**Background**

Small and medium-sized factories want to load machines and assemble parts beside their staff, without a fence. They need a six-axis collaborative robot arm on its own floor stand. A separate controller cabinet already exists.

**Goals**

- Carry 7 kg at 838 mm from the shoulder axis to the tool face. The load's centre may lie 100 mm from the tool face's centre, in any direction.
- Turn at 100°/s or more in the three main axes and 150°/s in the wrist.
- Leave a gap of at most 15° in the base's turn. A mechanical end to that turn must stop the loaded arm from full speed with drive power cut.
- Hold the load when power fails.
- Watch contact and position in two independent channels, aiming at category 3, PL d.
- Let one person free a trapped colleague without tools or a working processor, and without the arm dropping.
- Let a failed joint drive be exchanged on site, with the tool back within 0.5 mm.

**Constraints**

- 150 arms a year, at a middle price: cost matters, after safety.
- Arm under 40 kg without its stand, so that two people can lift it.
- Stand: mounting face 300 to 400 mm above the floor, footprint within 600 mm square. It may be anchored.
- The arm must also fit existing machine tables with ten M10 threads, equally spaced on a 220 mm circle.
- Tool face to ISO 9409-1-50-4-M6, with power and signals for a gripper.
- The controller gives 48 V at 1,200 W for motion, a switched 24 V, a battery-backed 24 V and a CAN bus, through two 18 mm cables.
- No cable outside the moving links. Gaps at the joints under 4 mm.
- Indoor use, with dust and occasional splashes.

# The design

## What 7 kg asks of each joint

The worst pose is the arm stretched level, with the forearm rolled so that the wrist's 140 mm offset adds 20 mm of reach, and the load's centre another 100 mm out. At J2 the payload gives 7 × 9.81 × 0.958 = 66 N m. I estimate the links beyond J2 at 15.6 kg, which adds about 70 N m. The other axes follow in the same way.

| Axis | Holds, N m | Rated / peak, N m | Motor × (ratio + 1) × 0.7, N m | Brake at output, N m |
|---|---|---|---|---|
| J1 | 0 (vertical) | 130 / 330 | 169 | 302 |
| J2 | 136 | 160 / 350 | 169 | 302 |
| J3 | 64 | 70 / 165 | 85 | 145 |
| J4 | 26 | 30 / 80 | 35 | 61 |
| J5 | 19 | 25 / 54 | 28 | 50 |
| J6 | 7 | 10 / 28 | 14 | 30 |

The 0.7 is an assumed gear efficiency. J1 has only inertia to move: about 9.1 kg m² of arm and load, plus 10.5 from its own rotor seen through the gear. Its peak torque reaches 120°/s in 19.6 × 2.09 / 330 = 0.12 s. J1's output bearing also carries J2's torque as tilt, up to the 350 N m peak, so it must be ordered against that figure.

## Three elbows, six drives

Three right-angled housings (shoulder, elbow, wrist) hold two crossed drives each. Passive links join them, so three outer housings hold all the drives instead of six. The upper arm stands beside the shoulder, and the forearm returns to J1's plane and folds past it. The lengths are 360 + 336 + 142 = 838 mm.

| Choice | Taken | Alternative at the brief's limits |
|---|---|---|
| Gear | Hollow strain wave, 100 or 120:1 | A planetary gear with 3 arcminutes of play moves the tool 0.7 mm at 838 mm, and usually has no way for the cable on its axis |
| Wrist | J6 set 140 mm to the side of J4 | An in-line fork round J5's 96 mm drive is about 130 mm wide, with a second gap. The offset costs J4 about 7 N m |
| Base stop | Tooth and tipping lever | A fixed post (11°) and tooth (9°) leave a 20° gap |
| Housings | Sand cast | Between its seats, a 5 mm wall on Ø98 is 15 % of a square bar; the rest would be chips. Die-casting tools don't pay at 150 a year |

## A drive that is a unit on the bench

All six drives share one layout. From the output back, they have an output flange, gear with crossed roller bearing, frameless motor, brake, two encoders and a driver board. Flexspline and outer ring stay with the housing, so the motor turns ratio + 1 times per output turn.

The stack holds together with its own two or three screws before it enters a housing. Two dowels clock it to the housing and one to the link, and its driver stores the encoder's zero. The dowels have 0.02 mm of play, and the boss that centres the link has 0.04 mm, which its single dowel turns into rotation. At J2 that moves the tool by (0.03/50 + 0.01/66) × 838 = 0.63 mm each way.

## Stopping J1 after nearly a full turn

A toothed steel ring turns with the shoulder. At either end of the range its tooth tips a lever over by 10° onto a polyurethane buffer. The same lever serves both ends, so its thickness costs no travel. The buffers act at 176°, 1° past the ±175° range.

The arm brings ½ × 19.6 × 2.09² = 43 J with the load's centre at the tool face, and about 46 J with it 100 mm further out. I estimate that the buffer takes 43 J within 13°, at 460 N m. On the tooth that is 460 / 0.062 = 7.4 kN at its tip, and 7,400 × 13 / 200 = 481 MPa at its 12 × 10 mm root. The foot of the lever's finger, 11.5 mm wide and 12 mm thick, sees 7,400 × 17 / 276 = 456 MPa. With 46 J both rise by a few per cent. The lever's 12 mm plate of quenched and tempered 42CrMo4 yields at about 750 MPa and carries that. The tooth isn't shown to: a bar thick enough for its ring yields at about 550 MPa, and its root is drawn sharp. It needs a radius there, and its stress worked out again. The whole stop is shut inside the base, away from fingers.

## One harness through every axis

No joint turns more than 180° either way, so a loose harness through each drive's centre only twists, and slip rings aren't needed. As far as J3 it is Ø7.5, with 12 AWG power cores. Beyond J3 it is Ø5 with 1.5 mm² cores, behind a 12 A fuse. A Ø3 lead goes on to the tool's socket. The bores shrink from 22 to 9 mm to match.

Both 18 mm cables end in a junction box on the base, so the harness inside stays thin.

## Stopping and freeing people

Each driver board has a controller and a separate monitor, and each of them reads its own encoder. Either can stop the joint. The brakes close without power.

A selector on the box chooses J1, J2, J3 or the wrist, and a pedal on a 3 m lead frees it from the battery-backed supply. With J2 under full load, the helper must lift over 136 / 0.858 = 159 N at the tool. A switch on the box would leave one hand for that, which is too little; the pedal leaves both, at 80 N each before the gear's friction. A 0.5 ohm resistor across the 48 V rail, with 0.08 ohm in the pedal's lead, then makes the freed motor brake itself. I expect J2 to sink at about 11°/s.

## Pieces, materials and processes

| Piece | Material | Process, and what it asks |
|---|---|---|
| Base, shoulder, elbow, forearm, wrist | A356 | Sand cast, seats machined; 2.5 mm stock in the bores |
| Upper arm, side cover | 6061-T6 | Milled; the arm's pockets have R10 corners |
| Roll collar, tool flange | 6061-T6 | Turned, drilled |
| Saddle, junction box, lid, stop housing | 6061-T6 | Milled |
| Stop dog, stop lever | 42CrMo4 | Turned and milled; laser cut and reamed |
| Corner domes | ABS | Injection moulded; bosses drafted 1° |
| Motor shafts | Stainless 420 | Turned, hardened, ground |
| Motor housings, cable tubes | 6061-T6 | Turned, drilled |
| Output flanges | 7075-T6 | Turned, drilled |
| Gaskets | Silicone; foam behind the box | Laser cut |
| Stand | S235 | Plate, tube and disc, welded; top faced afterwards |

Gears, bearings, motors, brakes, encoders, seals, plugs and switches are bought.

The upper arm's pocketed section has a modulus of about 45,000 mm³, so J2's peak torque gives 8 MPa, against a fatigue strength of about 95 MPa. Stiffness decides here, not strength. The open channel is soft in twist until the screwed cover closes it.

The stand is a 140 mm square tube on a 520 mm plate. At rest, the weight resists tipping with 78 × 9.81 × 0.26 = 199 N m against 136 N m. J2's 350 N m peak would tip it, so four anchors hold it for work. They must be set before the arm goes on: at rest, (199 − 136) / (0.858 − 0.26) = 105 N on the tool face tips it.

## Assembly and service

1. Build and test each drive, then screw two into each housing.
2. Screw the base to J1 from below, fit the stop, and bolt the base to the anchored stand, with its foot bedded in sealant.
3. Add the saddle, bedded in sealant, and the junction box, and wire the pedal to it.
4. Add the upper arm, then the elbow with collar and forearm already on it and their seam bedded in sealant, then the wrist with its tool flange. Thread the harness at each step.
5. Clip the harness into the upper arm and close the side cover on a bead of sealant. Then plug in through the 45° corner openings and close the domes.

Every plug faces a corner opening, so ten or twelve dome screws give access to the plugs of both drives in a housing.

Every exchange of a drive ends with a touch-up of its zero. When the arm is set up, the tool of the stretched arm is brought against a fixed face, with a feeler gauge between them, once for each joint, and the controller stores the reading. After an exchange, the joint is brought to the same touch and takes that reading again.

## Check against the brief

The model that follows still has the 30 A bus plugs. Its release waits for larger ones, a radius at the stop tooth's root, the weight beyond J3, the clamping force at elbow and collar, the tests of hand release, drive exchange, splashes and base stop, and the proof of PL d.

- **Payload and reach:** met on torque at every joint, if the links weigh what I estimate. J3 has the least margin, 64 of 70 N m, which is too little to rest on an estimate. Its links must be weighed, and lightened if they exceed it. The output bearings' tilting capacity is still to be confirmed.
- **Speed:** rated at 120 and 180°/s; to be tested at full load on 48 V.
- **Base turn:** met, with a 10° gap where 15° is allowed.
- **Base stop:** to be tested once the tooth's root has its radius, with the load's centre 100 mm out. The energy assumes that drive power is cut; a motor still pushing would press the buffer further.
- **Holding without power:** met on brake ratings, with at least twice the load.
- **Two channels:** the structure is there. Firmware and the proof of PL d are outstanding.
- **Hand release:** to be tested with J2 under full load, for sinking speed and lifting force. The foot holds the pedal, and both hands share the 159 N at the tool and the gear's friction, still to be measured.
- **Drive exchange:** to be tested. If the old and the new J2 drive sit at opposite ends of their play, the tool moves 1.3 mm, and encoder error comes on top. The touch-up takes both out. I allow 0.1 mm for each of its two touches, and the play can still shift the joint by 0.02 + 0.04 mm: 0.26 mm in all. A tilt between the two drives comes on top, and has 0.24 mm left, for which the squareness of a drive's faces must be toleranced.
- **Mass:** about 32 kg estimated; to be weighed.
- **Stand:** met, 360 mm high (300 to 400) and 520 mm square (600 at most).
- **Table, tool and controller interfaces:** met, except for the bus plugs. The foot has ten Ø11 holes on 220 mm, the tool face four M6 on 50 mm with 24 V and signals at its socket, and the box two glands for 18 mm cables.
- **Cables inside:** met, as the harness runs through links and drive centres from the box to the tool flange.
- **Joint gaps:** met, 2 mm against the limit of 4 mm, closed by V-rings.
- **Dust and splashes:** to be tested. Joint seams, domes and junction box are sealed, but the side cover, the base's foot, the saddle and the seam between collar and forearm have no gasket. All four are bedded in sealant, which must be renewed whenever they are opened.
- **Price:** not costed. Castings and bought drive parts must be priced for 150 arms a year.

These weak spots stay open:

- J2 to J6 have no hard stops and rely on controller and monitor. The proof of PL d must cover their range limits, or stops must be added.
- The forearm's collar passes the upper arm at 44 mm. A finger clears that gap but a hand may not, so contact sensing must cover it. Nearer J3 the elbow's barrel passes at 55 mm, and a hand beside J3's hub sits about 100 mm from the axis. J3's monitor must therefore stop the joint at 13 N m beyond what load and motion ask. Beside the hub that is 13 / 0.1 = 130 N, and at the collar's near edge 13 / 0.15 = 87 N. ISO/TS 15066 allows 140 N on a hand, but the joint's run-on comes on top, so the hub isn't shown to pass. The clamping force must still be measured at both places, and the gear's friction may not set off so low a limit. If either fails, the elbow's barrel and the collar must pass at 100 mm, which a hand clears.
- The common return carries up to 29 A continuously, through plugs rated at 30 A. That is too tight in a closed housing, and stays missed: plugs for 40 A (29 / 40 = 73 %) must replace them. They need more room, so the layout of the boards and the bends of the cores under the domes have to be worked out anew.
- The tool's deflection under load hasn't been measured. This must be done with 7 kg on the stretched arm.

design.py (build123d, millimetres) builds the pieces and their assembly, and ends with product, the parts list, where each made piece names the folder of its shop programs. Its other words: bodies: what moves as one, the first standing still; joins: how the copies of a body hold; joints: a tree, each at 0 in the pose drawn; stops: copies that meet at the end of a range; couples: gears, screws, belts and cables; followers: pushed along until they touch; cables: drawn only; order: each copy with the way it comes from, and how far; show: about six seconds of the product at work; stands: false if it is held, hung or bolted down; mounted: what a wall, door or bench holds; pushed: stays until it is moved on; yearly: how many are made in a year; spec: the ratings, loads, sizes and flows of such a product; drives: what moves each axis; tools: tool points with their payload. Part 1 of 4:

FILE: design.py
"""Six-axis collaborative arm, 7 kg at 838 mm, on its stand."""

from collections import defaultdict
from dataclasses import dataclass, replace
from functools import cache
from math import acos, cos, hypot, radians, sin, sqrt, tan

from build123d import *


# ---------------------------------------------------------------- axes
STAND_H = 360  # floor to mounting face
J2_H, UPPER_L, FORE_L, TOOL_L = 310, 360, 336, 142  # mounting face to J2, J2 to J3, J3 to J5, J5 to tool face
WRIST_OFFSET = 140  # J4 to J6, along J5
POSE = (22.5, -23.5, 46, 30.5, 31.5, 12)
J1_ZERO = -90  # at J1's zero the shoulder's lug stands opposite the junction box
TRAVEL = (175, 120, 150, 175, 115, 180)  # each way from the upright pose; the controller and each joint's monitor keep them
SEAM = 2  # gap between two links, closed by a V-ring

# ---------------------------------------------------------------- stand and base
PLATE_W, PLATE_T, PLATE_R = 520, 12, 20
ANCHOR_PITCH, ANCHOR_D, ANCHOR_PILOT = 460, 18, 8.5  # for M16 floor anchors, drilled out from cut pilots
COLUMN_W, COLUMN_WALL, COLUMN_R = 140, 6, 12
DISC_T, DISC_VENT = 15, 20
COLUMN_L = STAND_H - PLATE_T - DISC_T
FOOT_D, FOOT_T, FOOT_BLEND, FOOT_PCD, FOOT_HOLES, FOOT_BOLT = 248, 12, 8, 220, 10, 10
FOOT_DOWEL, FOOT_DOWEL_L, FOOT_DOWELS = 8, 20, (54, 126)  # pressed into the stand; they end half way up the foot
BASE_D, BASE_H = 160, 152
BASE_ROOM_D, BASE_SEAT_D = (146, 140), 133  # at the foot and under the floor, as cast; faced for the screw heads and the stop
STUD_ANGLE, STUD_Z, STUD_D, STUD_L, STUD_OUT = -70, 46, 6, 40, 29  # earth stud

# ---------------------------------------------------------------- J1's stop, shut in the base; x runs outward, and z up from the mounting face
STOP_ANGLE = 180
DOG_D, DOG_T, DOG_W, DOG_ANGLE = (117, 141), 7, 10, 270  # a ring under the screws of J1's drive, with one tooth
LEVER_Z, LEVER_T, LEVER_PIN, LEVER_PIN_L, LEVER_PLAY = 40, 12, 8, 45, 0.4
LEVER_BLADE, LEVER_ENDS = (27.5, 57.5), (30, 107)  # in x, and in z
LEVER_FINGER, LEVER_TIP, LEVER_TOP = (54.5, 66), 58.5, 129.5  # the finger passes the screw heads and the floor, and its tip the output flange
LEVER_SWING = 5  # free, each way: the tooth tips the lever onto a buffer at 176 degrees, 1 past either end of J1's range
BUFFER, BUFFER_FOOT, BUFFER_LEAN = (30, 20, 30), 36, 9  # pressed by 7, it takes the 43 J of the loaded arm and its rotor at full speed within 13 degrees, at 460 N m
STOP_BACK, STOP_WALL, STOP_R, STOP_W, STOP_FOOT = 18, 6, 66, 100, 28
STOP_WINDOW, STOP_SILL, STOP_SLOT, STOP_CORNER, STOP_RELIEF = 68, 64, 38, 6, 6  # the buffers' room at its top, and its floor; the lever's slot; the pockets' corners; room for the link's screw heads
STOP_DOWEL, STOP_DOWEL_L, STOP_DOWEL_AT = 8, 20, (26, 42)
STOP_SCREW, STOP_SCREW_L, STOP_SCREW_AT = 6, 50, (45.5, 40)
FLOOR_SLOT, FLOOR_SLOT_Z = (54, 71.5), 104  # the finger's way through the base's floor: its straight side and its radius; how far down it is milled

# ---------------------------------------------------------------- junction box
SADDLE_W, SADDLE_X, SADDLE_Z = 90, 96, (FOOT_T + FOOT_BLEND, 122)
SADDLE_SCREWS = [(y, z) for y in (-24, 24) for z in (32, 104)]
LOCK_ANGLE, LOCK_DEEP = -13, 8  # a pin through the shoulder's lug into this hole of the saddle locks J1 for transport
LOCK_PLUG = (14, 24)  # the grip of the soft plug that shuts the hole at work
BOX_X, BOX_W, BOX_H, BOX_Z, BOX_R = 98, 118, 104, 65, 4
BOX_L, LID_L, BOX_WALL, BOX_FLOOR, BOX_POCKET_R = 56, 26, 3, 4, 15
BOX_SCREWS = [(x, y) for x in (-36, 36) for y in (-6, 33)]  # across and up, from the middle
LID_SCREWS, LID_POST = (107, 93), 15
LAND_D, LAND_PLAY, BOX_GASKET_T = 7.5, 0.4, 3  # the box bears on lands round its screws, which stand in holes of its two gaskets
WAY_Z, WAY_D = 80, 22  # harness way through box, saddle and base
GLAND_Y, GLAND_Z, GLAND_M, FEED_D = 28, 38, 25, 18
STRIP, STRIP_SCREWS, STRIP_ASIDE = (84, 22, 32), 72, 6  # terminal strip
PEDAL_HOLE, PEDAL_WALL = (16, -21), 4  # brake release: along the box, and from its middle height; what the wall gains for the gland's thread
PEDAL_M, PEDAL_THREAD, PEDAL_GLAND_L, PEDAL_LEAD = 16, 7, 22, 7.5
PEDAL, PEDAL_LEAD_Z = (100, 70, 36), 12  # its lead comes out so far above the floor
SELECTOR_AT, SELECTOR_M, SELECTOR_BODY, SELECTOR_SHAFT, SELECTOR_PEG = (30, 12), 10, (26, 25), (6, 18), (3, 9.5)  # chooses the axis that the pedal frees, on the far wall
KNOB, SELECTOR_STEP, SELECTOR_WAYS, TICK, TICK_R = (24, 16), 30, 5, (5, 1.2, 0.3), 16  # run, J1, J2, J3, wrist
RESISTOR_AT, RESISTOR, RESISTOR_SCREWS, RESISTOR_FOOT = (-29, 14), (28, 27, 14), (19.8, 18.3), 2  # slows a freed link

# ---------------------------------------------------------------- links
BIG_R, SMALL_R = 80, 49  # shoulder; elbow, forearm and wrist
SIDE_L = 102  # J1 and J4 to the seams of J2 and J3
LUG_W, LUG_OUT, LUG_H, LUG_HOLE, LUG_HOLE_AT, LUG_DRAFT, LUG_BLEND = 38, 98, 26, 12, 89, 2, 8
PLUG_D, PLUG_DOWN, PLUG_ALONG, PLUG_OVER_LUG = 5, 67, 25, 97  # plugs of the shoulder's inspection holes
VENT, VENT_ANGLE = (14, 6), -45  # the breather on top of the shoulder
HUB2_D, HUB3_D, HUB_T, BEAM_W, ARM_T = 156, 120, 53, 100, 47
ARM_Y = SIDE_L + SEAM
ARM_RIM, ARM_WEB, CHANNEL_DEEP, POCKET_R = 11, 5, 9, 10
RIM_ENDS = (52, UPPER_L - 22)  # where the hubs' rims round the cover end
RIBS, RIB_T, RIB_CLEAR = (150, 228), 14, 6
COVER_T, COVER_WALL, COVER_EDGE, COVER_INSET, COVER_PLAY = 13, 2.5, 3, 3, 0.4
ELBOW_L, ELBOW_STEP = 127, 76
COLLAR_D, COLLAR_Z, COLLAR_TOP, CONE_TOP = 120, 150, 175, 186  # from J3
COLLAR_PCD, COLLAR_SCREWS, COLLAR_SCREW, SPIGOT_D, SPIGOT_H = 109, 8, 4, 96, 3
COLLAR_DOWEL, COLLAR_DOWEL_L = 4, 10  # clocks the forearm
HEAD_L = 62  # J4 to the seam of J5
WRIST_L, TOOL_BODY = 102, 133
TOOL_RIM, TOOL_RECESS, TOOL_DEEP, TOOL_PCD, TOOL_SCREW = 63, 31.5, 6, 50, 6  # ISO 9409-1-50-4-M6
TOOL_FLOOR, TOOL_WAY, TOOL_WAY_END = 1.5, 6.4, 30  # under the recess; the slot for the tool's lead, and how far out it runs
TOOL_SOCKET_ANGLE, TOOL_SOCKET_BACK, TOOL_SOCKET_M, TOOL_SOCKET_IN = 90, 17.5, 8, 8  # on the flange's side, so far behind the tool face
TOOL_CLIP, TOOL_CLIP_DEEP, TOOL_CLIP_ANGLE, TOOL_CLIP_BACK = 4, 6, -90, (4.5, 32)  # threads in the side of rim and body, for a tool's cable clips
STOCK, SPOT_STOCK, COVE = 2.5, 1.6, 3  # left on cast faces that are machined or spot faced; radius of cast inside corners
DOME_INSET, DOME_WALL, DOME_SEAT, DOME_BOSS, DOME_WELL, DOME_DRAFT, DOME_SCREW = 1, 2.5, 2.5, 9.5, 6.2, 1, 3
DOME_FOOT = 6  # each boss stands on the housing through a hole in the gasket
DOME_GATE, DOME_STUB = 3.5, 0.5  # what is left of the sprue, inside the crown
GASKET_T, GASKET_GAP, LEDGE_T = 1, 0.8, 5  # a gasket as cut and as squeezed; the ledge under it

# ---------------------------------------------------------------- screws and fits
PITCH = {2: 0.4, 2.5: 0.45, 3: 0.5, 4: 0.7, 5: 0.8, 6: 1, 10: 1.5}
CORE = {2.5: 2.05, 3: 2.5, 4: 3.3, 5: 4.2, 6: 5, 10: 8.5}
CLEAR = {2.5: 2.9, 3: 3.4, 4: 4.5, 5: 5.5, 6: 6.6, 10: 11}
HEAD = {2.5: 4.5, 3: 5.5, 4: 7, 5: 8.5, 6: 10, 10: 16}
KEY = {2.5: 2, 3: 2.5, 4: 3, 5: 4, 6: 5, 10: 8}
WELL = {3: 6.5, 4: 8, 5: 10}
SUNK = 2.24  # ISO 10642: head over thread
LENGTHS = (6, 8, 10, 12, 16, 20, 25, 30, 35, 40, 45, 50)
SLIP, BOND, PRESS, EDGE = 0.04, 0.06, 0.02, 0.5  # play of a pilot, of a bonded seat; interference of a dowel; lead-in
CENTRE, RUBBER_GRIP = 0.02, 0.025  # play of a dowel, and of the pilots that centre a gear; interference of a rubber piece, as a share of its size
BREAK, SPOT_BREAK = 0.3, 0.7  # chamfer of the cut edges that a hand meets; of a spot face on a barrel, where it runs out toward the sides


def length(least):
    return next(n for n in LENGTHS if n >= least)


# ---------------------------------------------------------------- drives
@dataclass(frozen=True)
class Plug:
    """A plug of the harness and its upright socket on a driver board."""
    name: str
    what: str
    poles: int
    long: float
    wide: float
    high: float  # the socket
    top: float  # the plug in it
    pitch: float = 0  # of a power plug's two pins
    hole: float = 0

    pins = property(lambda p: [Pos(0, s * p.pitch / 2) for s in (-1, 1)] if p.pitch else [Location()])


XT60 = Plug("Bus {} large", "XT60 {}, 2 poles, 30 A, 60 A peak", 2, long=15.5, wide=8.1, high=16, top=24, pitch=7.2, hole=4.5)
XT30 = Plug("Bus {} small", "XT30 {}, 2 poles, 15 A, 30 A peak", 2, long=10.2, wide=5.2, high=10.5, top=18, pitch=5, hole=1.8)
PHD10 = Plug("Signal {} large", "JST PHD {}, 10 poles, 3 A a pole", 10, long=11.9, wide=5, high=6.5, top=8.8)
PHD8 = Plug("Signal {} small", "JST PHD {}, 8 poles, 3 A a pole", 8, long=9.9, wide=5, high=6.5, top=8.8)


@dataclass(frozen=True)
class Harness:
    """Two power cores and a bundle of signal cores, in a sleeve where they pass a joint."""
    d: float
    core: float = 0
    bundle: float = 0


THICK, THIN, TOOL_LEAD = Harness(7.5, core=2.9, bundle=3.5), Harness(5, core=2, bundle=3), Harness(3)  # 12 AWG as far as J3, 1.5 mm2 beyond; ETFE


@dataclass(frozen=True)
class Board:
    """A driver board, and the brake and encoders that go with it."""
    name: str
    d: float
    hole: float
    aside: float  # of the hole, so that J1's harness passes J2's board
    pcd: float
    screw: float
    post: float  # read board to driver board
    lead_r: float  # circle on which the motor's, brake's and encoder's leads rise
    lead: float  # bore of the motor lead's sleeve
    wire: float
    motor_r: float  # of the motor's socket
    ring_d: float
    read_hole: float
    bus: tuple  # power sockets, in and onward
    bus_r: tuple
    signal: Plug
    signal_r: float
    pad: tuple = None  # gap pad under each row of transistors: length, width, and how far from the motor's socket

    lead_hole = property(lambda b: b.lead + 2 * SLEEVE_T)
    motor_lead = property(lambda b: Rot(0, 0, MOTOR_LEAD) * Pos(b.lead_r, 0))
    encoder_lead = property(lambda b: Pos(b.lead_r, 0))
    brake_lead = property(lambda b: Pos(b.lead_r, -LEADS_APART))
    motor_socket = property(lambda b: Rot(0, 0, MOTOR_SOCKET) * Pos(b.motor_r, 0))
    encoder_socket = property(lambda b: b.encoder_lead * Pos(-2.5, 7) * Rot(0, 0, 90))
    brake_socket = property(lambda b: b.brake_lead * Pos(-7.5, 0))
    bus_sockets = property(lambda b: [Rot(0, 0, a) * Pos(r, 0) for a, r in zip((BUS_IN, BUS_OUT), b.bus_r)])
    signal_sockets = property(lambda b: polar(2 * b.signal_r, 0, (BUS_IN, BUS_OUT)))


LARGE = Board("large", d=84, hole=21, aside=5, pcd=74, screw=3, post=10, lead_r=35, lead=4.5, wire=2, motor_r=29.5, ring_d=56, read_hole=28,
              bus=(XT60, XT60), bus_r=(34, 34), signal=PHD10, signal_r=25.5, pad=(18, 6, 6.5))
MEDIUM = Board("medium", d=64, hole=18, aside=0, pcd=56, screw=2.5, post=10, lead_r=27, lead=4, wire=1.6, motor_r=23, ring_d=44, read_hole=25,
               bus=(XT60, XT30), bus_r=(25, 27), signal=PHD8, signal_r=16, pad=(14, 5, 5))
SMALL = Board("small", d=56, hole=16, aside=0, pcd=48, screw=2.5, post=8, lead_r=22, lead=3, wire=1.2, motor_r=22, ring_d=35, read_hole=21,
              bus=(XT30, XT30), bus_r=(22, 22), signal=PHD8, signal_r=15)
PCB_T, READ_POST, POST_STUD, POST_AF = 1.6, 6, 5, 5
RING_T, RING_DISC, RING_OFF, RING_SCREW, RING_SCREW_L, RING_SCREW_ANGLE = 4.5, 1.2, 1, 2, 3, 270  # an encoder ring stands so far off the read board, 0.4 off its head
POSTS, BRAKE_SCREWS = (90, 210, 330), (60, 180, 300)  # no board screw lies behind the housing's other drive
MOTOR_LEAD, MOTOR_SOCKET, BUS_IN, BUS_OUT = 150, 182, 120, 60  # every socket faces the dome, on the half that the other drive leaves free
THIN_LEAD, FLAT_LEAD, LEADS_APART, BEND = 2, 1, 4, 3.15  # BEND: least radius of a cable, in diameters
MOTOR_PLUG, BRAKE_PLUG, ENCODER_PLUG, TOOL_PLUG = (11, 5, 12), (4.5, 3.5, 5.7), (10.5, 3.5, 5.7), (13.5, 3.5, 5.7)
MOTOR_PINS = (3.5, 1.8)  # MR30: pitch, hole
SEAL_W, CARRIER_T, CORD, WINDING, SKIRT = 4, 2.5, 1, 4, 2
PILOT_H, PILOT_GAP = 1.5, 0.1  # the spigots between motor housing, flexspline and output bearing, and the air over them
LIP, GENERATOR_HUB = 1.5, 2  # the rear bearing is bonded in between the housing's lip and the brake's spigot, and locates the shaft
SPRING_GAP, SPRING_NEST = 2, 2  # the front bearing slides; its nested wave washers press the shaft's shoulder on the rear one harder than the gear's peak thrust pulls
SNAP_T, SNAP_W, GROOVE_W, GROOVE_DEEP, FLAT_DEEP = 0.8, 1.6, 0.9, 0.4, 0.5
KEYWAY = {2: (1.2, 1), 3: (1.8, 1.4)}  # DIN 6885, by the key's width: depth in shaft and hub
SLEEVE_T, BUSH_RIM = 0.4, 0.7
TUBE_RIM, TUBE_SCREW, TUBE_SCREW_L, TUBE_SCREWS = 3, 3, 6, (30, 150, 270)
BOSS_WALL = 3  # of the output flange, under the tube's rim
LINK_DOWEL, SEAT_DOWELS = 270, (1, 6)  # the seat's two stand in these gaps between the screws, so that a drive goes in one way only
SINK_W, SINK_LEG, SINK_ARM, SINK_SCREW, SINK_PITCH = 20, 8, 3.6, 3, 11  # heat bracket
PAD_T, PAD_GAP = 1, 0.8  # a gap pad as cut and as squeezed


@dataclass(frozen=True)
class Drive:
    """One size of joint. z runs toward the output, from the shoulder that the drive stands on in its housing."""
    size: int
    ratio: int
    d: float  # output bearing, and the pilot of the housing
    fixed_pcd: float
    spline_d: float
    output_pcd: float
    cup_d: float
    screw: int
    screws: int
    flange: float
    hat: float
    race: float
    spline: float
    plate: float
    floor: float  # of the link that is screwed to the output
    sink: float  # shoulder to the housing's mouth
    bore: float
    bearing: tuple  # name, bore, outside, width
    seal: tuple
    motor_d: float
    motor_l: float
    rotor: tuple
    wall: float
    brake_l: float
    key: tuple  # width and length
    spring: tuple  # a wave washer's thickness and width, and how far it is pressed
    v_ring: float
    board: Board

    face_z = property(lambda g: g.flange + PILOT_H)
    race_z = property(lambda g: g.flange + g.hat)
    heads_z = property(lambda g: g.race_z + g.race)
    spline_z = property(lambda g: g.heads_z + 1)
    hub_z = property(lambda g: g.spline_z - GENERATOR_HUB)
    plate_z = property(lambda g: g.spline_z + g.spline)
    front_z = property(lambda g: g.plate_z + g.bearing[3])
    output_z = property(lambda g: g.plate_z + g.plate)
    floor_z = property(lambda g: g.output_z + g.floor)
    boss_z = property(lambda g: g.front_z + 6)
    mouth_z = property(lambda g: g.boss_z + TUBE_RIM)
    rear_z = property(lambda g: -g.motor_l - 1)
    lip_z = property(lambda g: g.rear_z - LIP)
    bearing_z = property(lambda g: g.lip_z - g.bearing[3])
    back_z = property(lambda g: g.bearing_z - LIP)
    brake_z = property(lambda g: g.back_z - g.brake_l)
    ring_z = property(lambda g: g.brake_z - READ_POST + RING_OFF)
    read_z = property(lambda g: g.brake_z - READ_POST - PCB_T)
    board_z = property(lambda g: g.read_z - g.board.post)
    key_at = property(lambda g: Pos(g.journal / 2 - KEYWAY[g.key[0]][0], 0, (g.hub_z + g.plate_z) / 2) * Rot(0, 90, 0))
    spring_h = property(lambda g: SPRING_GAP - (SPRING_NEST - 1) * g.spring[0])
    tube_z = property(lambda g: g.read_z - RING_OFF - RING_T)
    journal = property(lambda g: g.bearing[1])
    tail = property(lambda g: g.journal - 1)
    tube_d = property(lambda g: g.bore + 3)
    seat_d = property(lambda g: g.d + (0.06 if g.d > 100 else 0))  # bored H7, or milled H9 where the boring head doesn't reach
    housing_d = property(lambda g: g.motor_d + 2 * g.wall)
    carrier_d = property(lambda g: g.spline_d + 2)
    spigot_d = property(lambda g: g.carrier_d + 6)
    plate_d = property(lambda g: g.spline_d + 5)
    boss_d = property(lambda g: g.bearing[2] + 6)
    dowel = property(lambda g: min(g.screw, 4))
    tube_rim = property(lambda g: g.tube_d + 15)
    link_dowel = property(lambda g: length(g.plate + 4))
    seat_dowel = property(lambda g: length(g.flange + 4))
    seat_dowels = property(lambda g: [k * 360 / g.screws for k in SEAT_DOWELS])
    hold = property(lambda g: 3 if g.screw > 3 else 2.5)  # the screws that hold a drive together outside its housing
    holds = property(lambda g: [k * 360 / g.screws for k in range(0, g.screws, 4)])
    hold_screw = property(lambda g: length(g.heads_z - 5))
    hold_z = property(lambda g: g.hold_screw + EDGE)
    fixed_screw = property(lambda g: length(g.heads_z + 1.5 * g.screw))
    link_screw = property(lambda g: length(g.floor_z - g.spline_z + 1.4 * g.screw))
    plate_screw = property(lambda g: length(g.output_z - g.spline_z + g.screw))
    brake_screw = property(lambda g: length(g.brake_l + 4))
    thread_l = property(lambda g: g.fixed_screw - g.heads_z + 2 * PITCH[g.screw])
    ring_l = property(lambda g: round(g.thread_l + 3 * PITCH[g.screw] + 3))  # metal behind the shoulder


S32 = Drive(32, 120, d=142, fixed_pcd=132, spline_d=110, output_pcd=100, cup_d=81, screw=5, screws=12, flange=6, hat=4, race=24, spline=14, plate=6, floor=8, sink=23,
            bore=22, bearing=("6807", 35, 47, 7), seal=(40, 47), motor_d=104, motor_l=26, rotor=(66, 44), wall=4, brake_l=20, key=(3, 12), spring=(0.7, 3, 1.5), v_ring=154, board=LARGE)
S25 = Drive(25, 120, d=110, fixed_pcd=102, spline_d=85, output_pcd=77, cup_d=63, screw=4, screws=12, flange=5, hat=3, race=21, spline=10, plate=5, floor=6, sink=11,
            bore=19, bearing=("6806", 30, 42, 7), seal=(35, 42), motor_d=80, motor_l=26, rotor=(52, 38), wall=3, brake_l=16, key=(3, 8), spring=(0.55, 3, 1.5), v_ring=118, board=MEDIUM)
S20 = Drive(20, 100, d=90, fixed_pcd=84, spline_d=70, output_pcd=62, cup_d=51, screw=3, screws=12, flange=4, hat=3, race=18, spline=8, plate=5, floor=6, sink=12,
            bore=15, bearing=("6805", 25, 37, 7), seal=(28, 35), motor_d=70, motor_l=22, rotor=(42, 31), wall=3, brake_l=12, key=(2, 6), spring=(0.4, 3, 1.5), v_ring=97, board=SMALL)
S17 = Drive(17, 100, d=80, fixed_pcd=74, spline_d=60, output_pcd=54, cup_d=43, screw=3, screws=12, flange=4, hat=3, race=17, spline=7, plate=4, floor=6, sink=12,
            bore=12, bearing=("6804", 20, 32, 7), seal=(24, 32), motor_d=60, motor_l=20, rotor=(38, 27), wall=3, brake_l=12, key=(2, 6), spring=(0.3, 3, 1.5), v_ring=96, board=SMALL)
S14 = Drive(14, 100, d=70, fixed_pcd=64, spline_d=50, output_pcd=44, cup_d=36, screw=3, screws=8, flange=4, hat=3, race=14, spline=6, plate=4, floor=6, sink=10,
            bore=9, bearing=("6803", 17, 26, 5), seal=(20, 26), motor_d=50, motor_l=20, rotor=(32, 23), wall=3, brake_l=12, key=(2, 6), spring=(0.25, 2.2, 1.2), v_ring=86, board=SMALL)
SIZES = (S32, S25, S20, S17, S14)  # preloaded with 300, 215, 130, 90 and 55 N, against a peak thrust of 220, 130, 80, 65 and 40 N


@dataclass(frozen=True)
class Corner:
    """The outer corner of a right-angled housing, cut off at 45 degrees for a dome."""
    r: float
    wall: float
    cut: float  # crossing of the axes to the dome's seat
    mouth: tuple  # half axes of the opening
    circle: tuple  # half axes of the screws' ellipse
    screws: int
    first: float

    seat = property(lambda c: Plane((0, 0, 0), x_dir=(1, 0, 0), z_dir=(0, -1, 1)).offset(c.cut))
    crown = property(lambda c: c.r - DOME_INSET - DOME_WALL - c.cut - GASKET_GAP)  # the dome's height inside
    spots = property(lambda c: [(c.circle[0] * cos(a), c.circle[1] * sin(a)) for a in (radians(c.first + 360 * k / c.screws) for k in range(c.screws))])


BIG = Corner(BIG_R, wall=6, cut=34, mouth=(56, 61), circle=(63, 68), screws=12, first=15)
LITTLE = Corner(SMALL_R, wall=5, cut=3, mouth=(34, 51), circle=(40, 57), screws=10, first=90)


@dataclass(frozen=True)
class Housing:
    """Two legs at a right angle: one runs to -z, the side leg to +y."""
    corner: Corner
    leg: float
    side: float
    blend: float
    leg_drive: Drive = None
    side_drive: Drive = None
    even_crook: bool = False  # the core follows the blend, and leaves no lump behind it

    leg_seat = property(lambda h: Pos(0, 0, h.leg_drive.sink - h.leg) * Rot(180, 0, 0))
    side_seat = property(lambda h: along_y(h.side - h.side_drive.sink) * Rot(0, 0, 180))
    seats = property(lambda h: ((h.leg_drive, h.leg_seat), (h.side_drive, h.side_seat)))


def along_y(y):
    return Pos(0, y, 0) * Rot(-90, 0, 0)


JOINT_Z = ELBOW_L - S20.sink + S20.floor_z  # J3 to the face between collar and forearm
SHOULDER = Housing(BIG, J2_H - BASE_H - SEAM, SIDE_L, 18, S32, S32)
ELBOW = Housing(LITTLE, ELBOW_L, SIDE_L, 18, S20, S25, even_crook=True)
FOREARM = Housing(LITTLE, FORE_L - JOINT_Z, HEAD_L, 12)
WRIST = Housing(LITTLE, WRIST_L, WRIST_OFFSET - HEAD_L - SEAM, 12, S14, S17)

# where each drive stands, seen from the link on its output
J1_IN_BASE = Pos(0, 0, BASE_H + SEAM + S32.sink) * Rot(180, 0, 0)
J2_IN_ARM = along_y(SIDE_L - S32.sink)
J3_IN_ARM = Pos(0, 0, UPPER_L) * along_y(SIDE_L - S25.sink)
J5_IN_FOREARM = Pos(0, HEAD_L + SEAM + S17.sink, 0) * Rot(90, 0, 0)
COLLAR_ZERO, TOOL_ZERO = ELBOW_L - S20.sink, WRIST_L - S14.sink  # collar and tool flange are drawn from their drive's shoulder


# ---------------------------------------------------------------- sketches and holes
UP, DOWN = (Align.CENTER, Align.CENTER, Align.MIN), (Align.CENTER, Align.CENTER, Align.MAX)
OVER = Rot(180, 0, 0)


def section(*corners):
    """Half section of a round piece, from corners (diameter, z) or (diameter, z, chamfer); a negative chamfer is a radius."""
    with BuildSketch(Plane.XZ) as sketch:
        Polygon(*[(d / 2, z) for d, z, *_ in corners], align=None)
        for d, z, size in (c for c in corners if len(c) == 3):
            corner = sketch.vertices().sort_by_distance((d / 2, z, 0))[0]
            chamfer(corner, size) if size > 0 else fillet(corner, -size)
    return sketch.sketch


def ring(inside, outside, z0, z1, edge=0.3):
    return section((inside, z0, edge), (outside, z0, edge), (outside, z1, edge), (inside, z1, edge))


def polar(pcd, z, angles):
    return [Rot(0, 0, a) * Pos(pcd / 2, 0, z) for a in angles]


def spaced(count):
    return [(k + 0.5) * 360 / count for k in range(count)]


def corners(pitches, z):
    return [Pos(i * pitches[0] / 2, j * pitches[1] / 2, z) for i in (-1, 1) for j in (-1, 1)]


@dataclass
class Holes:
    """Like holes, each going down from its place. kind: drill, tap, ream or flat (a counterbore or spot face)."""
    kind: str
    d: float
    depth: float
    at: list
    sunk: float = 0  # across the countersink
    blind: bool = False

    drill = property(lambda h: CORE[h.d] if h.kind == "tap" else h.d - 0.2 if h.kind == "ream" else h.d)
    drilled = property(lambda h: h.depth + (3 * PITCH[h.d] if h.kind == "tap" else 1 if h.kind == "ream" else 0))

    def moved(self, frame):
        return Holes(self.kind, self.d, self.depth, [frame * at for at in self.at], self.sunk, self.blind)

    def broken(self, by=BREAK):
        return replace(self, sunk=self.d + 2 * by)


def bore(table):
    """Cuts a table of holes in the part that is being built."""
    for h in table:
        mouth = [(h.sunk + 2, 1), (h.d, (h.d - h.sunk) / 2)] if h.sunk else [(h.d, 1)]
        point = [(h.drill, -h.depth), (h.drill, -h.drilled), (0, -h.drilled - 0.3 * h.drill)] if h.blind else [(0, -h.depth)]
        tool = Solid.revolve(section((0, 1), *mouth, (h.d, -h.depth), *point).face(), 360, Axis.Z)
        with Locations(*h.at):
            add(tool, mode=Mode.SUBTRACT)


def recess(frame, shape):
    with Locations(frame):
        add(Solid.revolve(shape.face(), 360, Axis.Z), mode=Mode.SUBTRACT)


# ---------------------------------------------------------------- what a drive asks of its two links
def seat_section(g):
    """The pilot bore and shoulder of a housing, and the way for the motor behind them."""
    way = g.housing_d + 1
    return section((0, g.sink), (g.seat_d + 2 * EDGE, g.sink), (g.seat_d, g.sink - EDGE), (g.seat_d, 0), (way, 0), (way, -g.ring_l - COVE), (0, -g.ring_l - COVE))


def seat_holes(g):
    return [Holes("tap", g.screw, g.thread_l, polar(g.fixed_pcd, 0, spaced(g.screws)), blind=True),
            Holes("ream", g.dowel + CENTRE, g.seat_dowel - g.flange + 1, polar(g.fixed_pcd, 0, g.seat_dowels), blind=True)]


def socket_steps(g, stepped=True):
    """Room for gear and output flange in the link that they carry, from its mouth to the pilot."""
    wide, narrow, step = g.d + 2, g.plate_d + 2, g.heads_z + g.screw + 1.5
    room = [(wide, step), (narrow, step), (narrow, g.output_z)] if stepped else [(wide, g.output_z)]
    return [(wide, g.sink + SEAM, EDGE), *room, (g.boss_d, g.output_z, EDGE)]


def socket_section(g, stepped=True):
    (wide, mouth, _), *rest = socket_steps(g, stepped)
    return section((0, mouth), (wide + 2 * EDGE, mouth), (wide, mouth + EDGE), *rest, (g.boss_d, g.floor_z + 2), (0, g.floor_z + 2))


def socket_holes(g):
    face = [Pos(0, 0, g.output_z) * at * OVER for at in polar(g.output_pcd, 0, [*spaced(g.screws), LINK_DOWEL])]
    return [Holes("drill", CLEAR[g.screw], g.floor + 2, face[:-1]), Holes("ream", g.dowel + CENTRE, g.floor + 2, face[-1:])]


def link_screws(g):
    return polar(g.output_pcd, g.floor_z, spaced(g.screws))


# ---------------------------------------------------------------- stand
def anchor_holes():
    return corners((ANCHOR_PITCH, ANCHOR_PITCH), 0)


def floor_plate_holes():
    return [Holes("drill", ANCHOR_D, PLATE_T, [at * Pos(0, 0, PLATE_T) for at in anchor_holes()]).broken(EDGE)]


def floor_plate_outline():
    with BuildSketch() as outline:
        RectangleRounded(PLATE_W, PLATE_W, PLATE_R)
        with Locations(*anchor_holes()):
            Circle(ANCHOR_PILOT / 2, mode=Mode.SUBTRACT)
    return outline.sketch


@cache
def make_floor_plate():
    with BuildPart() as plate:
        extrude(floor_plate_outline(), PLATE_T)
        chamfer(plate.faces().sort_by(Axis.Z)[-1].outer_wire().edges(), EDGE)
        bore(floor_plate_holes())
    return plate.part


@cache
def make_column():
    with BuildPart() as column:
        with BuildSketch():
            RectangleRounded(COLUMN_W, COLUMN_W, COLUMN_R)
            RectangleRounded(COLUMN_W - 2 * COLUMN_WALL, COLUMN_W - 2 * COLUMN_WALL, COLUMN_R - COLUMN_WALL, mode=Mode.SUBTRACT)
        extrude(amount=COLUMN_L)
    return column.part


FOOT_ANGLES = [360 * k / FOOT_HOLES for k in range(FOOT_HOLES)]
BOLT_ANGLES = FOOT_ANGLES[1::2]


def top_disc_holes():
    return [Holes("tap", FOOT_BOLT, DISC_T, polar(FOOT_PCD, DISC_T, FOOT_ANGLES)), Holes("ream", FOOT_DOWEL - PRESS, DISC_T, polar(FOOT_PCD, DISC_T, FOOT_DOWELS)),
            Holes("drill", DISC_VENT, DISC_T, [Pos(0, 0, DISC_T)])]


@cache
def make_top_disc():
    with BuildPart() as disc:
        Cylinder(FOOT_D / 2, DISC_T, align=UP)
        chamfer(disc.edges().sort_by(Axis.Z)[-1], 1)
        chamfer(disc.edges().sort_by(Axis.Z)[0], EDGE)
        bore(top_disc_holes())
        chamfer([edge for edge in disc.edges().group_by(Axis.Z)[0] if edge.radius < DISC_VENT / 2 - 1], BREAK)
    return disc.part


# ---------------------------------------------------------------- base and junction box
BASE_TOP = BASE_H + SEAM + S32.sink
BASE_FLOOR = BASE_TOP - S32.floor_z
SPOT_DEEP = 1


def base_section():
    socket = [(d, BASE_TOP - z, *edge) for d, z, *edge in socket_steps(S32, stepped=False)]
    return section((BASE_ROOM_D[0], 0, 1), (FOOT_D, 0, 1), (FOOT_D, FOOT_T, 1), (BASE_D, FOOT_T, -FOOT_BLEND), (BASE_D, BASE_H, 1), *socket,
                   (S32.boss_d, BASE_FLOOR), (BASE_SEAT_D, BASE_FLOOR), (BASE_SEAT_D, BASE_FLOOR - STOCK), (BASE_ROOM_D[1], BASE_FLOOR - STOCK, -COVE))


def on_barrel(y, z):
    return Pos(sqrt((BASE_D / 2) ** 2 - y * y), y, z) * Rot(0, 90, 0)


STUD_AT = Rot(0, 0, STUD_ANGLE) * on_barrel(0, STUD_Z)


def base_holes():
    return [Holes("drill", CLEAR[FOOT_BOLT], FOOT_T, polar(FOOT_PCD, FOOT_T, FOOT_ANGLES)).broken(), Holes("ream", FOOT_DOWEL + CENTRE, FOOT_T, polar(FOOT_PCD, FOOT_T, FOOT_DOWELS)).broken(),
            *(h.moved(J1_IN_BASE) for h in socket_holes(S32))]


def base_side_holes():
    screws = [on_barrel(y, z) for y, z in SADDLE_SCREWS]
    return [Holes("flat", 14, SPOT_DEEP, [STUD_AT]).broken(SPOT_BREAK), Holes("tap", STUD_D, 12, [STUD_AT]),
            Holes("drill", WAY_D, 13, [on_barrel(0, WAY_Z)]), Holes("flat", CLEAR[5], SPOT_DEEP, screws), Holes("tap", 5, 13, screws)]


STOP_AT = Rot(0, 0, STOP_ANGLE)


def both_sides(at, z):
    return [Pos(at[0], s * at[1], z) for s in (-1, 1)]


def base_stop_holes():
    top = lambda at: [STOP_AT * place for place in both_sides(at, BASE_FLOOR + S32.floor)]
    return [Holes("tap", STOP_SCREW, S32.floor, top(STOP_SCREW_AT)), Holes("ream", STOP_DOWEL + CENTRE, S32.floor, top(STOP_DOWEL_AT))]


def floor_slot():
    with BuildSketch() as slot:
        Circle(FLOOR_SLOT[1])
        split(bisect_by=Plane.YZ.offset(FLOOR_SLOT[0]))
        fillet([v for v in slot.vertices() if abs(v.Y) > 1], STOP_CORNER)
    return STOP_AT * slot.sketch


@cache
def make_base():
    with BuildPart() as base:
        revolve(base_section(), Axis.Z)
        extrude(Pos(0, 0, FLOOR_SLOT_Z) * floor_slot(), BASE_H - FLOOR_SLOT_Z, mode=Mode.SUBTRACT)
        bore(base_holes() + base_side_holes() + base_stop_holes())
    return base.part


def on_saddle(y, z):
    return Pos(SADDLE_X, y, z) * Rot(0, 90, 0)


SADDLE_WELL = 8
LOCK_AT = Rot(0, 0, LOCK_ANGLE) * Pos(LUG_HOLE_AT, 0, SADDLE_Z[1])


def saddle_holes():
    screws, deep = [on_saddle(y, z) for y, z in SADDLE_SCREWS], SADDLE_X - BASE_D / 2 + 2
    return [Holes("flat", WELL[5], SADDLE_WELL, screws), Holes("drill", CLEAR[5], deep + 4, screws), Holes("drill", WAY_D, deep, [on_saddle(0, WAY_Z)]),
            Holes("tap", 4, 10, [on_saddle(x, BOX_Z + y) for x, y in BOX_SCREWS], blind=True),
            Holes("flat", LUG_HOLE, LOCK_DEEP, [LOCK_AT])]


SADDLE_HORN = 2  # the horns end in a land
SADDLE_BACK = sqrt((BASE_D / 2) ** 2 - (SADDLE_W / 2 - SADDLE_HORN) ** 2)


def saddle_outline():
    with BuildSketch() as outline:
        with Locations((SADDLE_BACK, 0)):
            Rectangle(SADDLE_X - SADDLE_BACK, SADDLE_W, align=(Align.MIN, Align.CENTER))
        Circle(BASE_D / 2, mode=Mode.SUBTRACT)
    return outline.sketch


@cache
def make_saddle():
    with BuildPart() as saddle:
        extrude(Plane.XY.offset(SADDLE_Z[0]) * saddle_outline(), SADDLE_Z[1] - SADDLE_Z[0])
        bore(saddle_holes())
    return saddle.part


# J1's stop
PIVOT = Pos(0, 0, LEVER_Z)
LEVER_MIDDLE = sum(LEVER_BLADE) / 2
BUFFER_FACE = LEVER_T / 2 / cos(radians(BUFFER_LEAN - LEVER_SWING)) - BUFFER_FOOT * tan(radians(BUFFER_LEAN - LEVER_SWING))  # the lever meets its lower edge first
STOP_SEAT = BASE_FLOOR + S32.floor - EDGE - STOP_SCREW_L  # of the screws' heads


def dog_section():
    return ring(*DOG_D, S32.heads_z, S32.output_z - 1, EDGE)


def dog_tooth():
    with BuildSketch() as tooth, PolarLocations(sum(DOG_D) / 4, 1, DOG_ANGLE):
        Rectangle(DOG_D[1] - DOG_D[0], DOG_W)
    return tooth.sketch


def dog_holes():
    return [Holes("drill", CLEAR[S32.screw], DOG_T, polar(S32.fixed_pcd, S32.heads_z + DOG_T, spaced(S32.screws)))]


@cache
def make_stop_dog():
    with BuildPart() as dog:
        revolve(dog_section(), Axis.Z)
        with BuildSketch(Plane.XY.offset(S32.heads_z + DOG_T)):
            Circle(DOG_D[1] / 2 + 1)
            add(dog_tooth(), mode=Mode.SUBTRACT)
        extrude(amount=S32.output_z - S32.heads_z, mode=Mode.SUBTRACT)
        bore(dog_holes())
    return dog.part


def stop_lever_outline():
    """Drawn lying, with y up from its pin."""
    (inner, outer), (foot, top), (near, far), neck = LEVER_BLADE, LEVER_ENDS, LEVER_FINGER, BASE_FLOOR + S32.floor - EDGE
    with BuildSketch() as outline:
        with Locations((0, -LEVER_Z)):
            Polygon((inner, foot), (outer, foot), (outer, STOP_SILL + STOP_CORNER), (far, top), (far, LEVER_TOP), (LEVER_TIP, LEVER_TOP), (LEVER_TIP, neck),
                    (near, neck - LEVER_TIP + near), (near, top), (inner, top), align=None)
        fillet(outline.vertices().sort_by_distance((near, top - LEVER_Z, 0))[0], COVE)
    return outline.sketch


def stop_lever_holes():
    return [Holes("ream", LEVER_PIN + 0.03, LEVER_BLADE[1] - LEVER_BLADE[0], [Pos(LEVER_BLADE[1], 0, LEVER_T / 2) * Rot(0, 90, 0)])]


@cache
def make_stop_lever():
    with BuildPart() as lever:
        extrude(stop_lever_outline(), LEVER_T, dir=(0, 0, 1))
        bore(stop_lever_holes())
    return lever.part


def buffer_places():
    return [PIVOT * Rot(s * BUFFER_LEAN, 0, 0) * Pos(LEVER_MIDDLE, -s * (BUFFER_FACE + BUFFER[1] / 2), BUFFER_FOOT + BUFFER[2] / 2) for s in (1, -1)]


def stop_housing_outline():
    with BuildSketch() as outline:
        with Locations((STOP_BACK, 0)):
            Rectangle(STOP_R, STOP_W, align=(Align.MIN, Align.CENTER))
        Circle(STOP_R, mode=Mode.INTERSECT)
    return outline.sketch


def stop_window():
    """The room of the buffers, whose seats lean; it is open to the top."""
    lean, back = radians(BUFFER_LEAN), BUFFER_FACE + BUFFER[1]
    sill, knee = back / cos(lean) + (STOP_SILL - LEVER_Z) * tan(lean), LEVER_Z + (STOP_WINDOW / 2 - back / cos(lean)) / tan(lean)
    side = [(sill, STOP_SILL), (STOP_WINDOW / 2, knee), (STOP_WINDOW / 2, BASE_FLOOR + 2 * STOP_CORNER)]
    with BuildSketch() as window:
        Polygon(*side, *[(-y, z) for y, z in reversed(side)], align=None)
        fillet(window.vertices().group_by(Axis.Y)[0], STOP_CORNER)
    return Plane.YZ.offset(STOP_BACK + STOP_WALL) * window.sketch


def stop_slot():
    with BuildSketch() as slot, Locations((LEVER_MIDDLE, 0)):
        RectangleRounded(LEVER_BLADE[1] - LEVER_BLADE[0] + 2 * LEVER_PLAY, STOP_SLOT, STOP_CORNER)
    return slot.sketch


def stop_screw_rooms():
    """The two outer corners are cut away as far up as the screws' heads."""
    with BuildSketch() as rooms, Locations(*both_sides([v + STOP_R / 4 - STOP_CORNER for v in STOP_SCREW_AT], 0)):
        RectangleRounded(STOP_R / 2, STOP_R / 2, STOP_CORNER)
    return rooms.sketch


def stop_housing_holes():
    heads = polar(S32.output_pcd, BASE_FLOOR, (-45, 45))
    return [Holes("drill", CLEAR[STOP_SCREW], BASE_FLOOR - STOP_SEAT, both_sides(STOP_SCREW_AT, BASE_FLOOR)), Holes("flat", WELL[S32.screw], STOP_RELIEF, heads),
            Holes("ream", STOP_DOWEL - PRESS, STOP_DOWEL_L - S32.floor + 1, both_sides(STOP_DOWEL_AT, BASE_FLOOR), blind=True),
            Holes("ream", LEVER_PIN - PRESS, STOP_R - STOP_BACK, [PIVOT * Pos(STOP_R, 0) * Rot(0, 90, 0)])]


@cache
def make_stop_housing():
    with BuildPart() as housing:
        extrude(Plane.XY.offset(STOP_FOOT) * stop_housing_outline(), BASE_FLOOR - STOP_FOOT)
        extrude(stop_window(), STOP_R, dir=(1, 0, 0), mode=Mode.SUBTRACT)
        extrude(Plane.XY.offset(STOP_FOOT) * stop_slot(), STOP_SILL - STOP_FOOT, mode=Mode.SUBTRACT)
        extrude(Plane.XY.offset(STOP_FOOT) * stop_screw_rooms(), STOP_SEAT - STOP_FOOT, mode=Mode.SUBTRACT)
        with Locations((0, 0, BASE_FLOOR)):
            Box(2 * STOP_R, STOP_WINDOW, STOP_RELIEF, align=DOWN, mode=Mode.SUBTRACT)
        bore(stop_housing_holes())
    return housing.part


# box, gasket and lid are drawn with z pointing away from the base and y up
def box_outline():
    with BuildSketch() as outline:
        RectangleRounded(BOX_W, BOX_H, BOX_R)
    return outline.sketch


def box_room(thicker=0):
    """The room, which keeps a post in each corner for the lid's screws. thicker: the wall on the pedal's side."""
    with BuildSketch() as room:
        with Locations((thicker / 2, 0)):
            Rectangle(BOX_W - 2 * BOX_WALL - thicker, BOX_H - 2 * BOX_WALL)
        chamfer(room.vertices(), LID_POST)
        fillet(room.vertices(), BOX_POCKET_R)
    return room.sketch


BOX_GAP, BOX_RIM = BOX_X - SADDLE_X, BOX_L - GASKET_GAP
PEDAL_PLACE = Pos(-BOX_W / 2, PEDAL_HOLE[1], PEDAL_HOLE[0]) * Rot(0, -90, 0)
SELECTOR_PLACE = Pos(BOX_W / 2, SELECTOR_AT[1], SELECTOR_AT[0]) * Rot(0, 90, 0) * Rot(0, 0, 90)  # its x points up
SELECTOR_ANGLES = [(k - (SELECTOR_WAYS - 1) / 2) * SELECTOR_STEP for k in range(SELECTOR_WAYS)]
RESISTOR_PLACE = Pos(*RESISTOR_AT, BOX_FLOOR)


def resistor_screws(z):
    return corners(RESISTOR_SCREWS, z)[::3]


def strip_screws(z):
    return [Pos(STRIP_ASIDE + s * STRIP_SCREWS / 2, GLAND_Z - BOX_Z + 4, z) for s in (-1, 1)]


def box_screws():
    return [Pos(x, y, BOX_FLOOR) for x, y in BOX_SCREWS]


def box_holes():
    return [Holes("drill", CLEAR[4], BOX_FLOOR + BOX_GAP, box_screws()), Holes("drill", WAY_D, BOX_FLOOR, [Pos(0, WAY_Z - BOX_Z, BOX_FLOOR)]),
            Holes("tap", 3, BOX_FLOOR, strip_screws(BOX_FLOOR) + [RESISTOR_PLACE * at for at in resistor_screws(0)]), Holes("tap", 4, 11, corners(LID_SCREWS, BOX_L), blind=True),
            Holes("tap", PEDAL_M, BOX_WALL + PEDAL_WALL + 1, [PEDAL_PLACE])]


def selector_holes():
    """For its bush, and for the peg that clocks it."""
    return [Holes("drill", SELECTOR_M + 0.2, BOX_WALL, [SELECTOR_PLACE]), Holes("drill", SELECTOR_PEG[0] + 0.2, BOX_WALL, [SELECTOR_PLACE * Pos(-SELECTOR_PEG[1], 0)])]


def selector_ticks():
    with BuildSketch() as ticks, Locations(*polar(2 * TICK_R, 0, SELECTOR_ANGLES)):
        SlotOverall(*TICK[:2])
    return ticks.sketch


@cache
def make_junction_box():
    with BuildPart() as box:
        extrude(box_outline(), BOX_RIM)
        with Locations(*corners(LID_SCREWS, BOX_RIM)):
            Cylinder(LAND_D / 2, GASKET_GAP, align=UP)
        with Locations(*BOX_SCREWS):
            Cylinder(LAND_D / 2, BOX_GAP, align=DOWN)
        extrude(Plane.XY.offset(BOX_FLOOR) * box_room(PEDAL_WALL), BOX_L, mode=Mode.SUBTRACT)
        extrude(SELECTOR_PLACE * selector_ticks(), -TICK[2], mode=Mode.SUBTRACT)
        bore(box_holes() + selector_holes())
    return box.part


LID_TOP, LID_WELL = 6, 5


def gland_places():
    return [Pos(s * GLAND_Y, GLAND_Z - BOX_Z, LID_L) for s in (-1, 1)]


def lid_holes():
    screws = corners(LID_SCREWS, LID_L)
    return [Holes("flat", WELL[4], LID_WELL, screws).broken(), Holes("drill", CLEAR[4], LID_L, screws), Holes("tap", GLAND_M, LID_TOP, gland_places())]


FINE = {GLAND_M: 1.5, PEDAL_M: 1.5, TOOL_SOCKET_M: 0.5}  # M25 x 1.5, M16 x 1.5, M8 x 0.5
PITCH |= FINE
CORE |= {d: d - pitch for d, pitch in FINE.items()}


@cache
def make_box_lid():
    with BuildPart() as lid:
        extrude(box_outline(), LID_L)
        chamfer(lid.edges().group_by(Axis.Z)[0], EDGE)
        chamfer(lid.edges().group_by(Axis.Z)[-1], EDGE)
        extrude(box_room(), LID_L - LID_TOP, mode=Mode.SUBTRACT)
        bore(lid_holes())
    return lid.part


def box_gasket_outline():
    with BuildSketch() as outline:
        RectangleRounded(SADDLE_W, 2 * (BOX_Z - SADDLE_Z[0]), 2)
        with Locations((0, WAY_Z - BOX_Z)):
            Circle(WAY_D / 2, mode=Mode.SUBTRACT)
        with Locations(*BOX_SCREWS):
            Circle((LAND_D + LAND_PLAY) / 2, mode=Mode.SUBTRACT)
    return outline.sketch


@cache
def make_box_gasket():
    with BuildPart() as gasket:
        extrude(box_gasket_outline(), BOX_GASKET_T)
    return gasket.part


def lid_gasket_outline():
    with BuildSketch() as outline:
        add(box_outline())
        add(box_room(), mode=Mode.SUBTRACT)
        with Locations(*corners(LID_SCREWS, 0)):
            Circle((LAND_D + LAND_PLAY) / 2, mode=Mode.SUBTRACT)
    return outline.sketch


@cache
def make_lid_gasket():
    with BuildPart() as gasket:
        extrude(lid_gasket_outline(), GASKET_T)
    return gasket.part


# ---------------------------------------------------------------- right-angled housings
MITRE = Plane((0, 0, 0), z_dir=(0, -1, -1))


@cache
def knee(r, leg, side, blend=0):
    """Two round legs with a ball at the outer corner and a blend in the crook."""
    with BuildPart() as body:
        Cylinder(r, max(leg, side), rotation=(0, 0, -90), align=DOWN)
        split(bisect_by=MITRE)
        mirror(about=MITRE)
        with BuildSketch():
            Circle(r)
            split(bisect_by=Plane.XZ)
        revolve(axis=Axis.X, revolution_arc=-90)
        if blend:
            fillet(body.edges().filter_by(GeomType.ELLIPSE), blend)
        split(bisect_by=Plane.XZ.offset(-side))
        split(bisect_by=Plane.XY.offset(-leg))
    return body.part


LUG_Z = -SHOULDER.leg


def lug():
    """It is blended into the barrel at both sides, and drafted from the parting."""
    with BuildPart() as body:
        with BuildSketch(Plane.XY.offset(LUG_Z)) as plan:
            Circle(BIG_R - 0.1)  # the blends run out into the barrel
            Rectangle(LUG_W, LUG_OUT, align=(Align.CENTER, Align.MAX))
            fillet([v for v in plan.vertices() if -BIG_R < v.Y < -1], LUG_BLEND)
        extrude(amount=LUG_H)
        with BuildSketch(Plane.YZ), Locations((-LUG_OUT, LUG_Z)):
            Rectangle(LUG_OUT / 2, LUG_H, align=(Align.MIN, Align.MIN))
        extrude(amount=LUG_W, both=True, taper=LUG_DRAFT, mode=Mode.INTERSECT)
    return body.part

@cache
def skin(h):
    """The outside of a housing, with its dome still on."""
    with BuildPart() as body:
        add(knee(h.corner.r, h.leg, h.side, h.blend))
        if h is SHOULDER:
            add(lug())
        if h is ELBOW:
            with Locations(along_y(0)):
                add(Solid.revolve(section((0, ELBOW_STEP - 1), (2 * SMALL_R - 4, ELBOW_STEP - 1), (HUB3_D, ELBOW_STEP + 1, -2), (HUB3_D, h.side), (0, h.side)).face(), 360, Axis.Z))
        if h is FOREARM:
            revolve(section((0, -h.leg), (COLLAR_D, -h.leg), (COLLAR_D, COLLAR_TOP - FORE_L), (2 * SMALL_R - 2, CONE_TOP - FORE_L + 1), (0, CONE_TOP - FORE_L + 1)), Axis.Z)
    return body.part


@cache
def room(h, past=0):
    """The inside as cast, with stock in the bores."""
    c, far = h.corner, 250
    with BuildPart() as core:
        add(knee(c.r - c.wall, far, far, h.blend + c.wall if h.even_crook else 0))
        split(bisect_by=c.seat.offset(-LEDGE_T), keep=Keep.BOTTOM)
        fillet(core.faces().filter_by(c.seat).edges(), COVE)
        if h is FOREARM:
            g, mouth = S17, S17.sink + SEAM - past
            split(bisect_by=Plane.XY.offset(-h.leg - past))
            with Locations(J5_IN_FOREARM * Pos(0, 0, g.floor_z + SPOT_STOCK)):
                Cylinder(c.r, far, align=DOWN, mode=Mode.SUBTRACT)
            with Locations(J5_IN_FOREARM):
                wide, narrow = g.plate_d + 2 - 2 * STOCK, g.boss_d - 2 * STOCK
                add(Solid.revolve(section((0, mouth), (wide, mouth), (wide, g.output_z - STOCK, -STOCK), (narrow, g.output_z - STOCK), (narrow, g.floor_z + 3), (0, g.floor_z + 3)).face(), 360, Axis.Z))
        else:
            for g, seat in h.seats:
                with Locations(seat * Pos(0, 0, -g.ring_l)):
                    Cylinder(c.r, far, align=UP, mode=Mode.SUBTRACT)
                back = core.faces().filter_by(Plane(seat)).edges()
                if len(back) == 1:  # a ring that stands clear of the other leg
                    fillet(back, COVE)
                with Locations(seat):
                    wide, narrow = g.d - 2 * STOCK, g.housing_d + 1 - 2 * STOCK
                    add(Solid.revolve(section((0, g.sink + past), (wide, g.sink + past), (wide, STOCK, -STOCK), (narrow, STOCK), (narrow, -g.ring_l - 1), (0, -g.ring_l - 1)).face(), 360, Axis.Z))
        with BuildSketch(c.seat.offset(-LEDGE_T - 1)):
            Ellipse(*c.mouth)
        extrude(amount=LEDGE_T + 1 + past)
    return core.part


def dome_holes(c):
    return [Holes("tap", DOME_SCREW, 6.5, [c.seat.location * Pos(x, y) for x, y in c.spots], blind=True)]


def hollow(h):
    """Puts the hollow housing, cut back for its dome, into the part that is being built."""
    add(skin(h))
    split(bisect_by=h.corner.seat, keep=Keep.BOTTOM)
    add(room(h, 1), mode=Mode.SUBTRACT)
    bore(dome_holes(h.corner))


def seat_drives(h):
    for g, seat in h.seats:
        recess(seat, seat_section(g))
        bore(holes.moved(seat) for holes in seat_holes(g))


VENT_AT = Rot(0, VENT_ANGLE, 0) * Pos(0, PLUG_ALONG, BIG_R)


def plug_places():
    on_leg = lambda angle, down: Rot(0, 0, angle) * Pos(BIG_R, 0, -down) * Rot(0, 90, 0)
    return [*(on_leg(a, PLUG_DOWN) for a in (-40, 5, 175, 220)), on_leg(-86, PLUG_OVER_LUG), *(Rot(0, a, 0) * Pos(0, PLUG_ALONG, BIG_R) for a in (-90, 45, 90))]


def plug_holes():
    return [Holes("tap", PLUG_D, BIG.wall + 2, [*plug_places(), VENT_AT])]


def lug_holes():
    return [Holes("drill", LUG_HOLE, LUG_H + 1, [Pos(0, -LUG_HOLE_AT, LUG_Z) * OVER])]


@cache
def make_shoulder():
    with BuildPart() as shoulder:
        hollow(SHOULDER)
        seat_drives(SHOULDER)
        bore(lug_holes() + plug_holes())
    return shoulder.part


@cache
def make_elbow():
    with BuildPart() as elbow:
        hollow(ELBOW)
        seat_drives(ELBOW)
    return elbow.part


@cache
def make_wrist():
    with BuildPart() as wrist:
        hollow(WRIST)
        seat_drives(WRIST)
        for end in (wrist.faces().sort_by(Axis.Z)[0], wrist.faces().sort_by(Axis.Y)[-1]):
            chamfer(end.outer_wire().edges(), BREAK)
    return wrist.part


FOREARM_FOOT = Pos(0, 0, -FOREARM.leg) * OVER
FOREARM_RECESS = SPIGOT_H + 1


def forearm_foot_holes():
    return [Holes("tap", COLLAR_SCREW, 10, [FOREARM_FOOT * at for at in polar(COLLAR_PCD, 0, spaced(COLLAR_SCREWS))], blind=True),
            Holes("ream", COLLAR_DOWEL + CENTRE, COLLAR_DOWEL_L / 2 + 1, [FOREARM_FOOT * Pos(COLLAR_PCD / 2, 0)], blind=True)]


def forearm_spot_faces():
    return [Holes("flat", 8, SPOT_STOCK, [J5_IN_FOREARM * at * Pos(0, 0, SPOT_STOCK) for at in link_screws(S17)])]


@cache
def make_forearm():
    with BuildPart() as forearm:
        hollow(FOREARM)
        recess(J5_IN_FOREARM, socket_section(S17))
        recess(FOREARM_FOOT, section((0, 0), (SPIGOT_D + 2 * EDGE, 0), (SPIGOT_D, -EDGE), (SPIGOT_D, -FOREARM_RECESS), (0, -FOREARM_RECESS)))
        bore([h.moved(J5_IN_FOREARM) for h in socket_holes(S17)] + forearm_spot_faces() + forearm_foot_holes())
    return forearm.part


# ---------------------------------------------------------------- domes, drawn on their rim
def cap(c, inset):
    """The corner's own surface, so much smaller, above the dome's rim."""
    rim = c.seat.offset(GASKET_GAP)
    return rim.to_local_coords(knee(c.r - inset, 2 * c.r, 2 * c.r).split(rim).solid())


def dome_wells(c):
    """The wells and holes of a dome's screws."""
    flare = 2 * c.r * tan(radians(DOME_DRAFT))
    well = section((0, -1), (CLEAR[DOME_SCREW], -1), (CLEAR[DOME_SCREW], DOME_SEAT), (DOME_WELL, DOME_SEAT), (DOME_WELL + flare, c.r), (0, c.r))
    return [Pos(x, y) * Solid.revolve(well.face(), 360, Axis.Z) for x, y in c.spots]


@cache
def dome_room(c):
    with BuildPart() as inside:
        add(cap(c, DOME_INSET + DOME_WALL))
        with Locations(*c.spots):
            Cone(DOME_BOSS / 2, DOME_BOSS / 2 + c.r * tan(radians(DOME_DRAFT)), c.r, align=UP, mode=Mode.SUBTRACT)
    return inside.part


@cache
def make_dome(c):
    with BuildPart() as dome:
        add(cap(c, DOME_INSET))
        add(dome_room(c), mode=Mode.SUBTRACT)
        with Locations(*c.spots):
            Cylinder(DOME_FOOT / 2, GASKET_GAP, align=DOWN)
        add(dome_wells(c), mode=Mode.SUBTRACT)
        with Locations((0, 0, c.crown - DOME_STUB)):
            Cylinder(DOME_GATE / 2, 2 * DOME_STUB, align=UP)
    return dome.part


def dome_gasket_outline(c):
    with BuildSketch() as outline:
        add(cap(c, 0).faces().sort_by(Axis.Z)[0])
        Ellipse(*c.mouth, mode=Mode.SUBTRACT)
        with Locations(*c.spots):
            Circle((DOME_FOOT + LAND_PLAY) / 2, mode=Mode.SUBTRACT)
    return outline.sketch


@cache
def make_dome_gasket(c):
    with BuildPart() as gasket:
        extrude(dome_gasket_outline(c), GASKET_T, dir=(0, 0, 1))
    return gasket.part


# ---------------------------------------------------------------- upper arm and its cover, drawn lying: y along the arm, z toward the cover
ARM_LYING = Pos(0, ARM_Y, 0) * Rot(90, 0, 0) * Rot(0, 180, 0)
ARM_SOCKETS = ((S32, ARM_LYING.inverse() * J2_IN_ARM), (S25, ARM_LYING.inverse() * J3_IN_ARM))
CHANNEL_Z = ARM_T - CHANNEL_DEEP
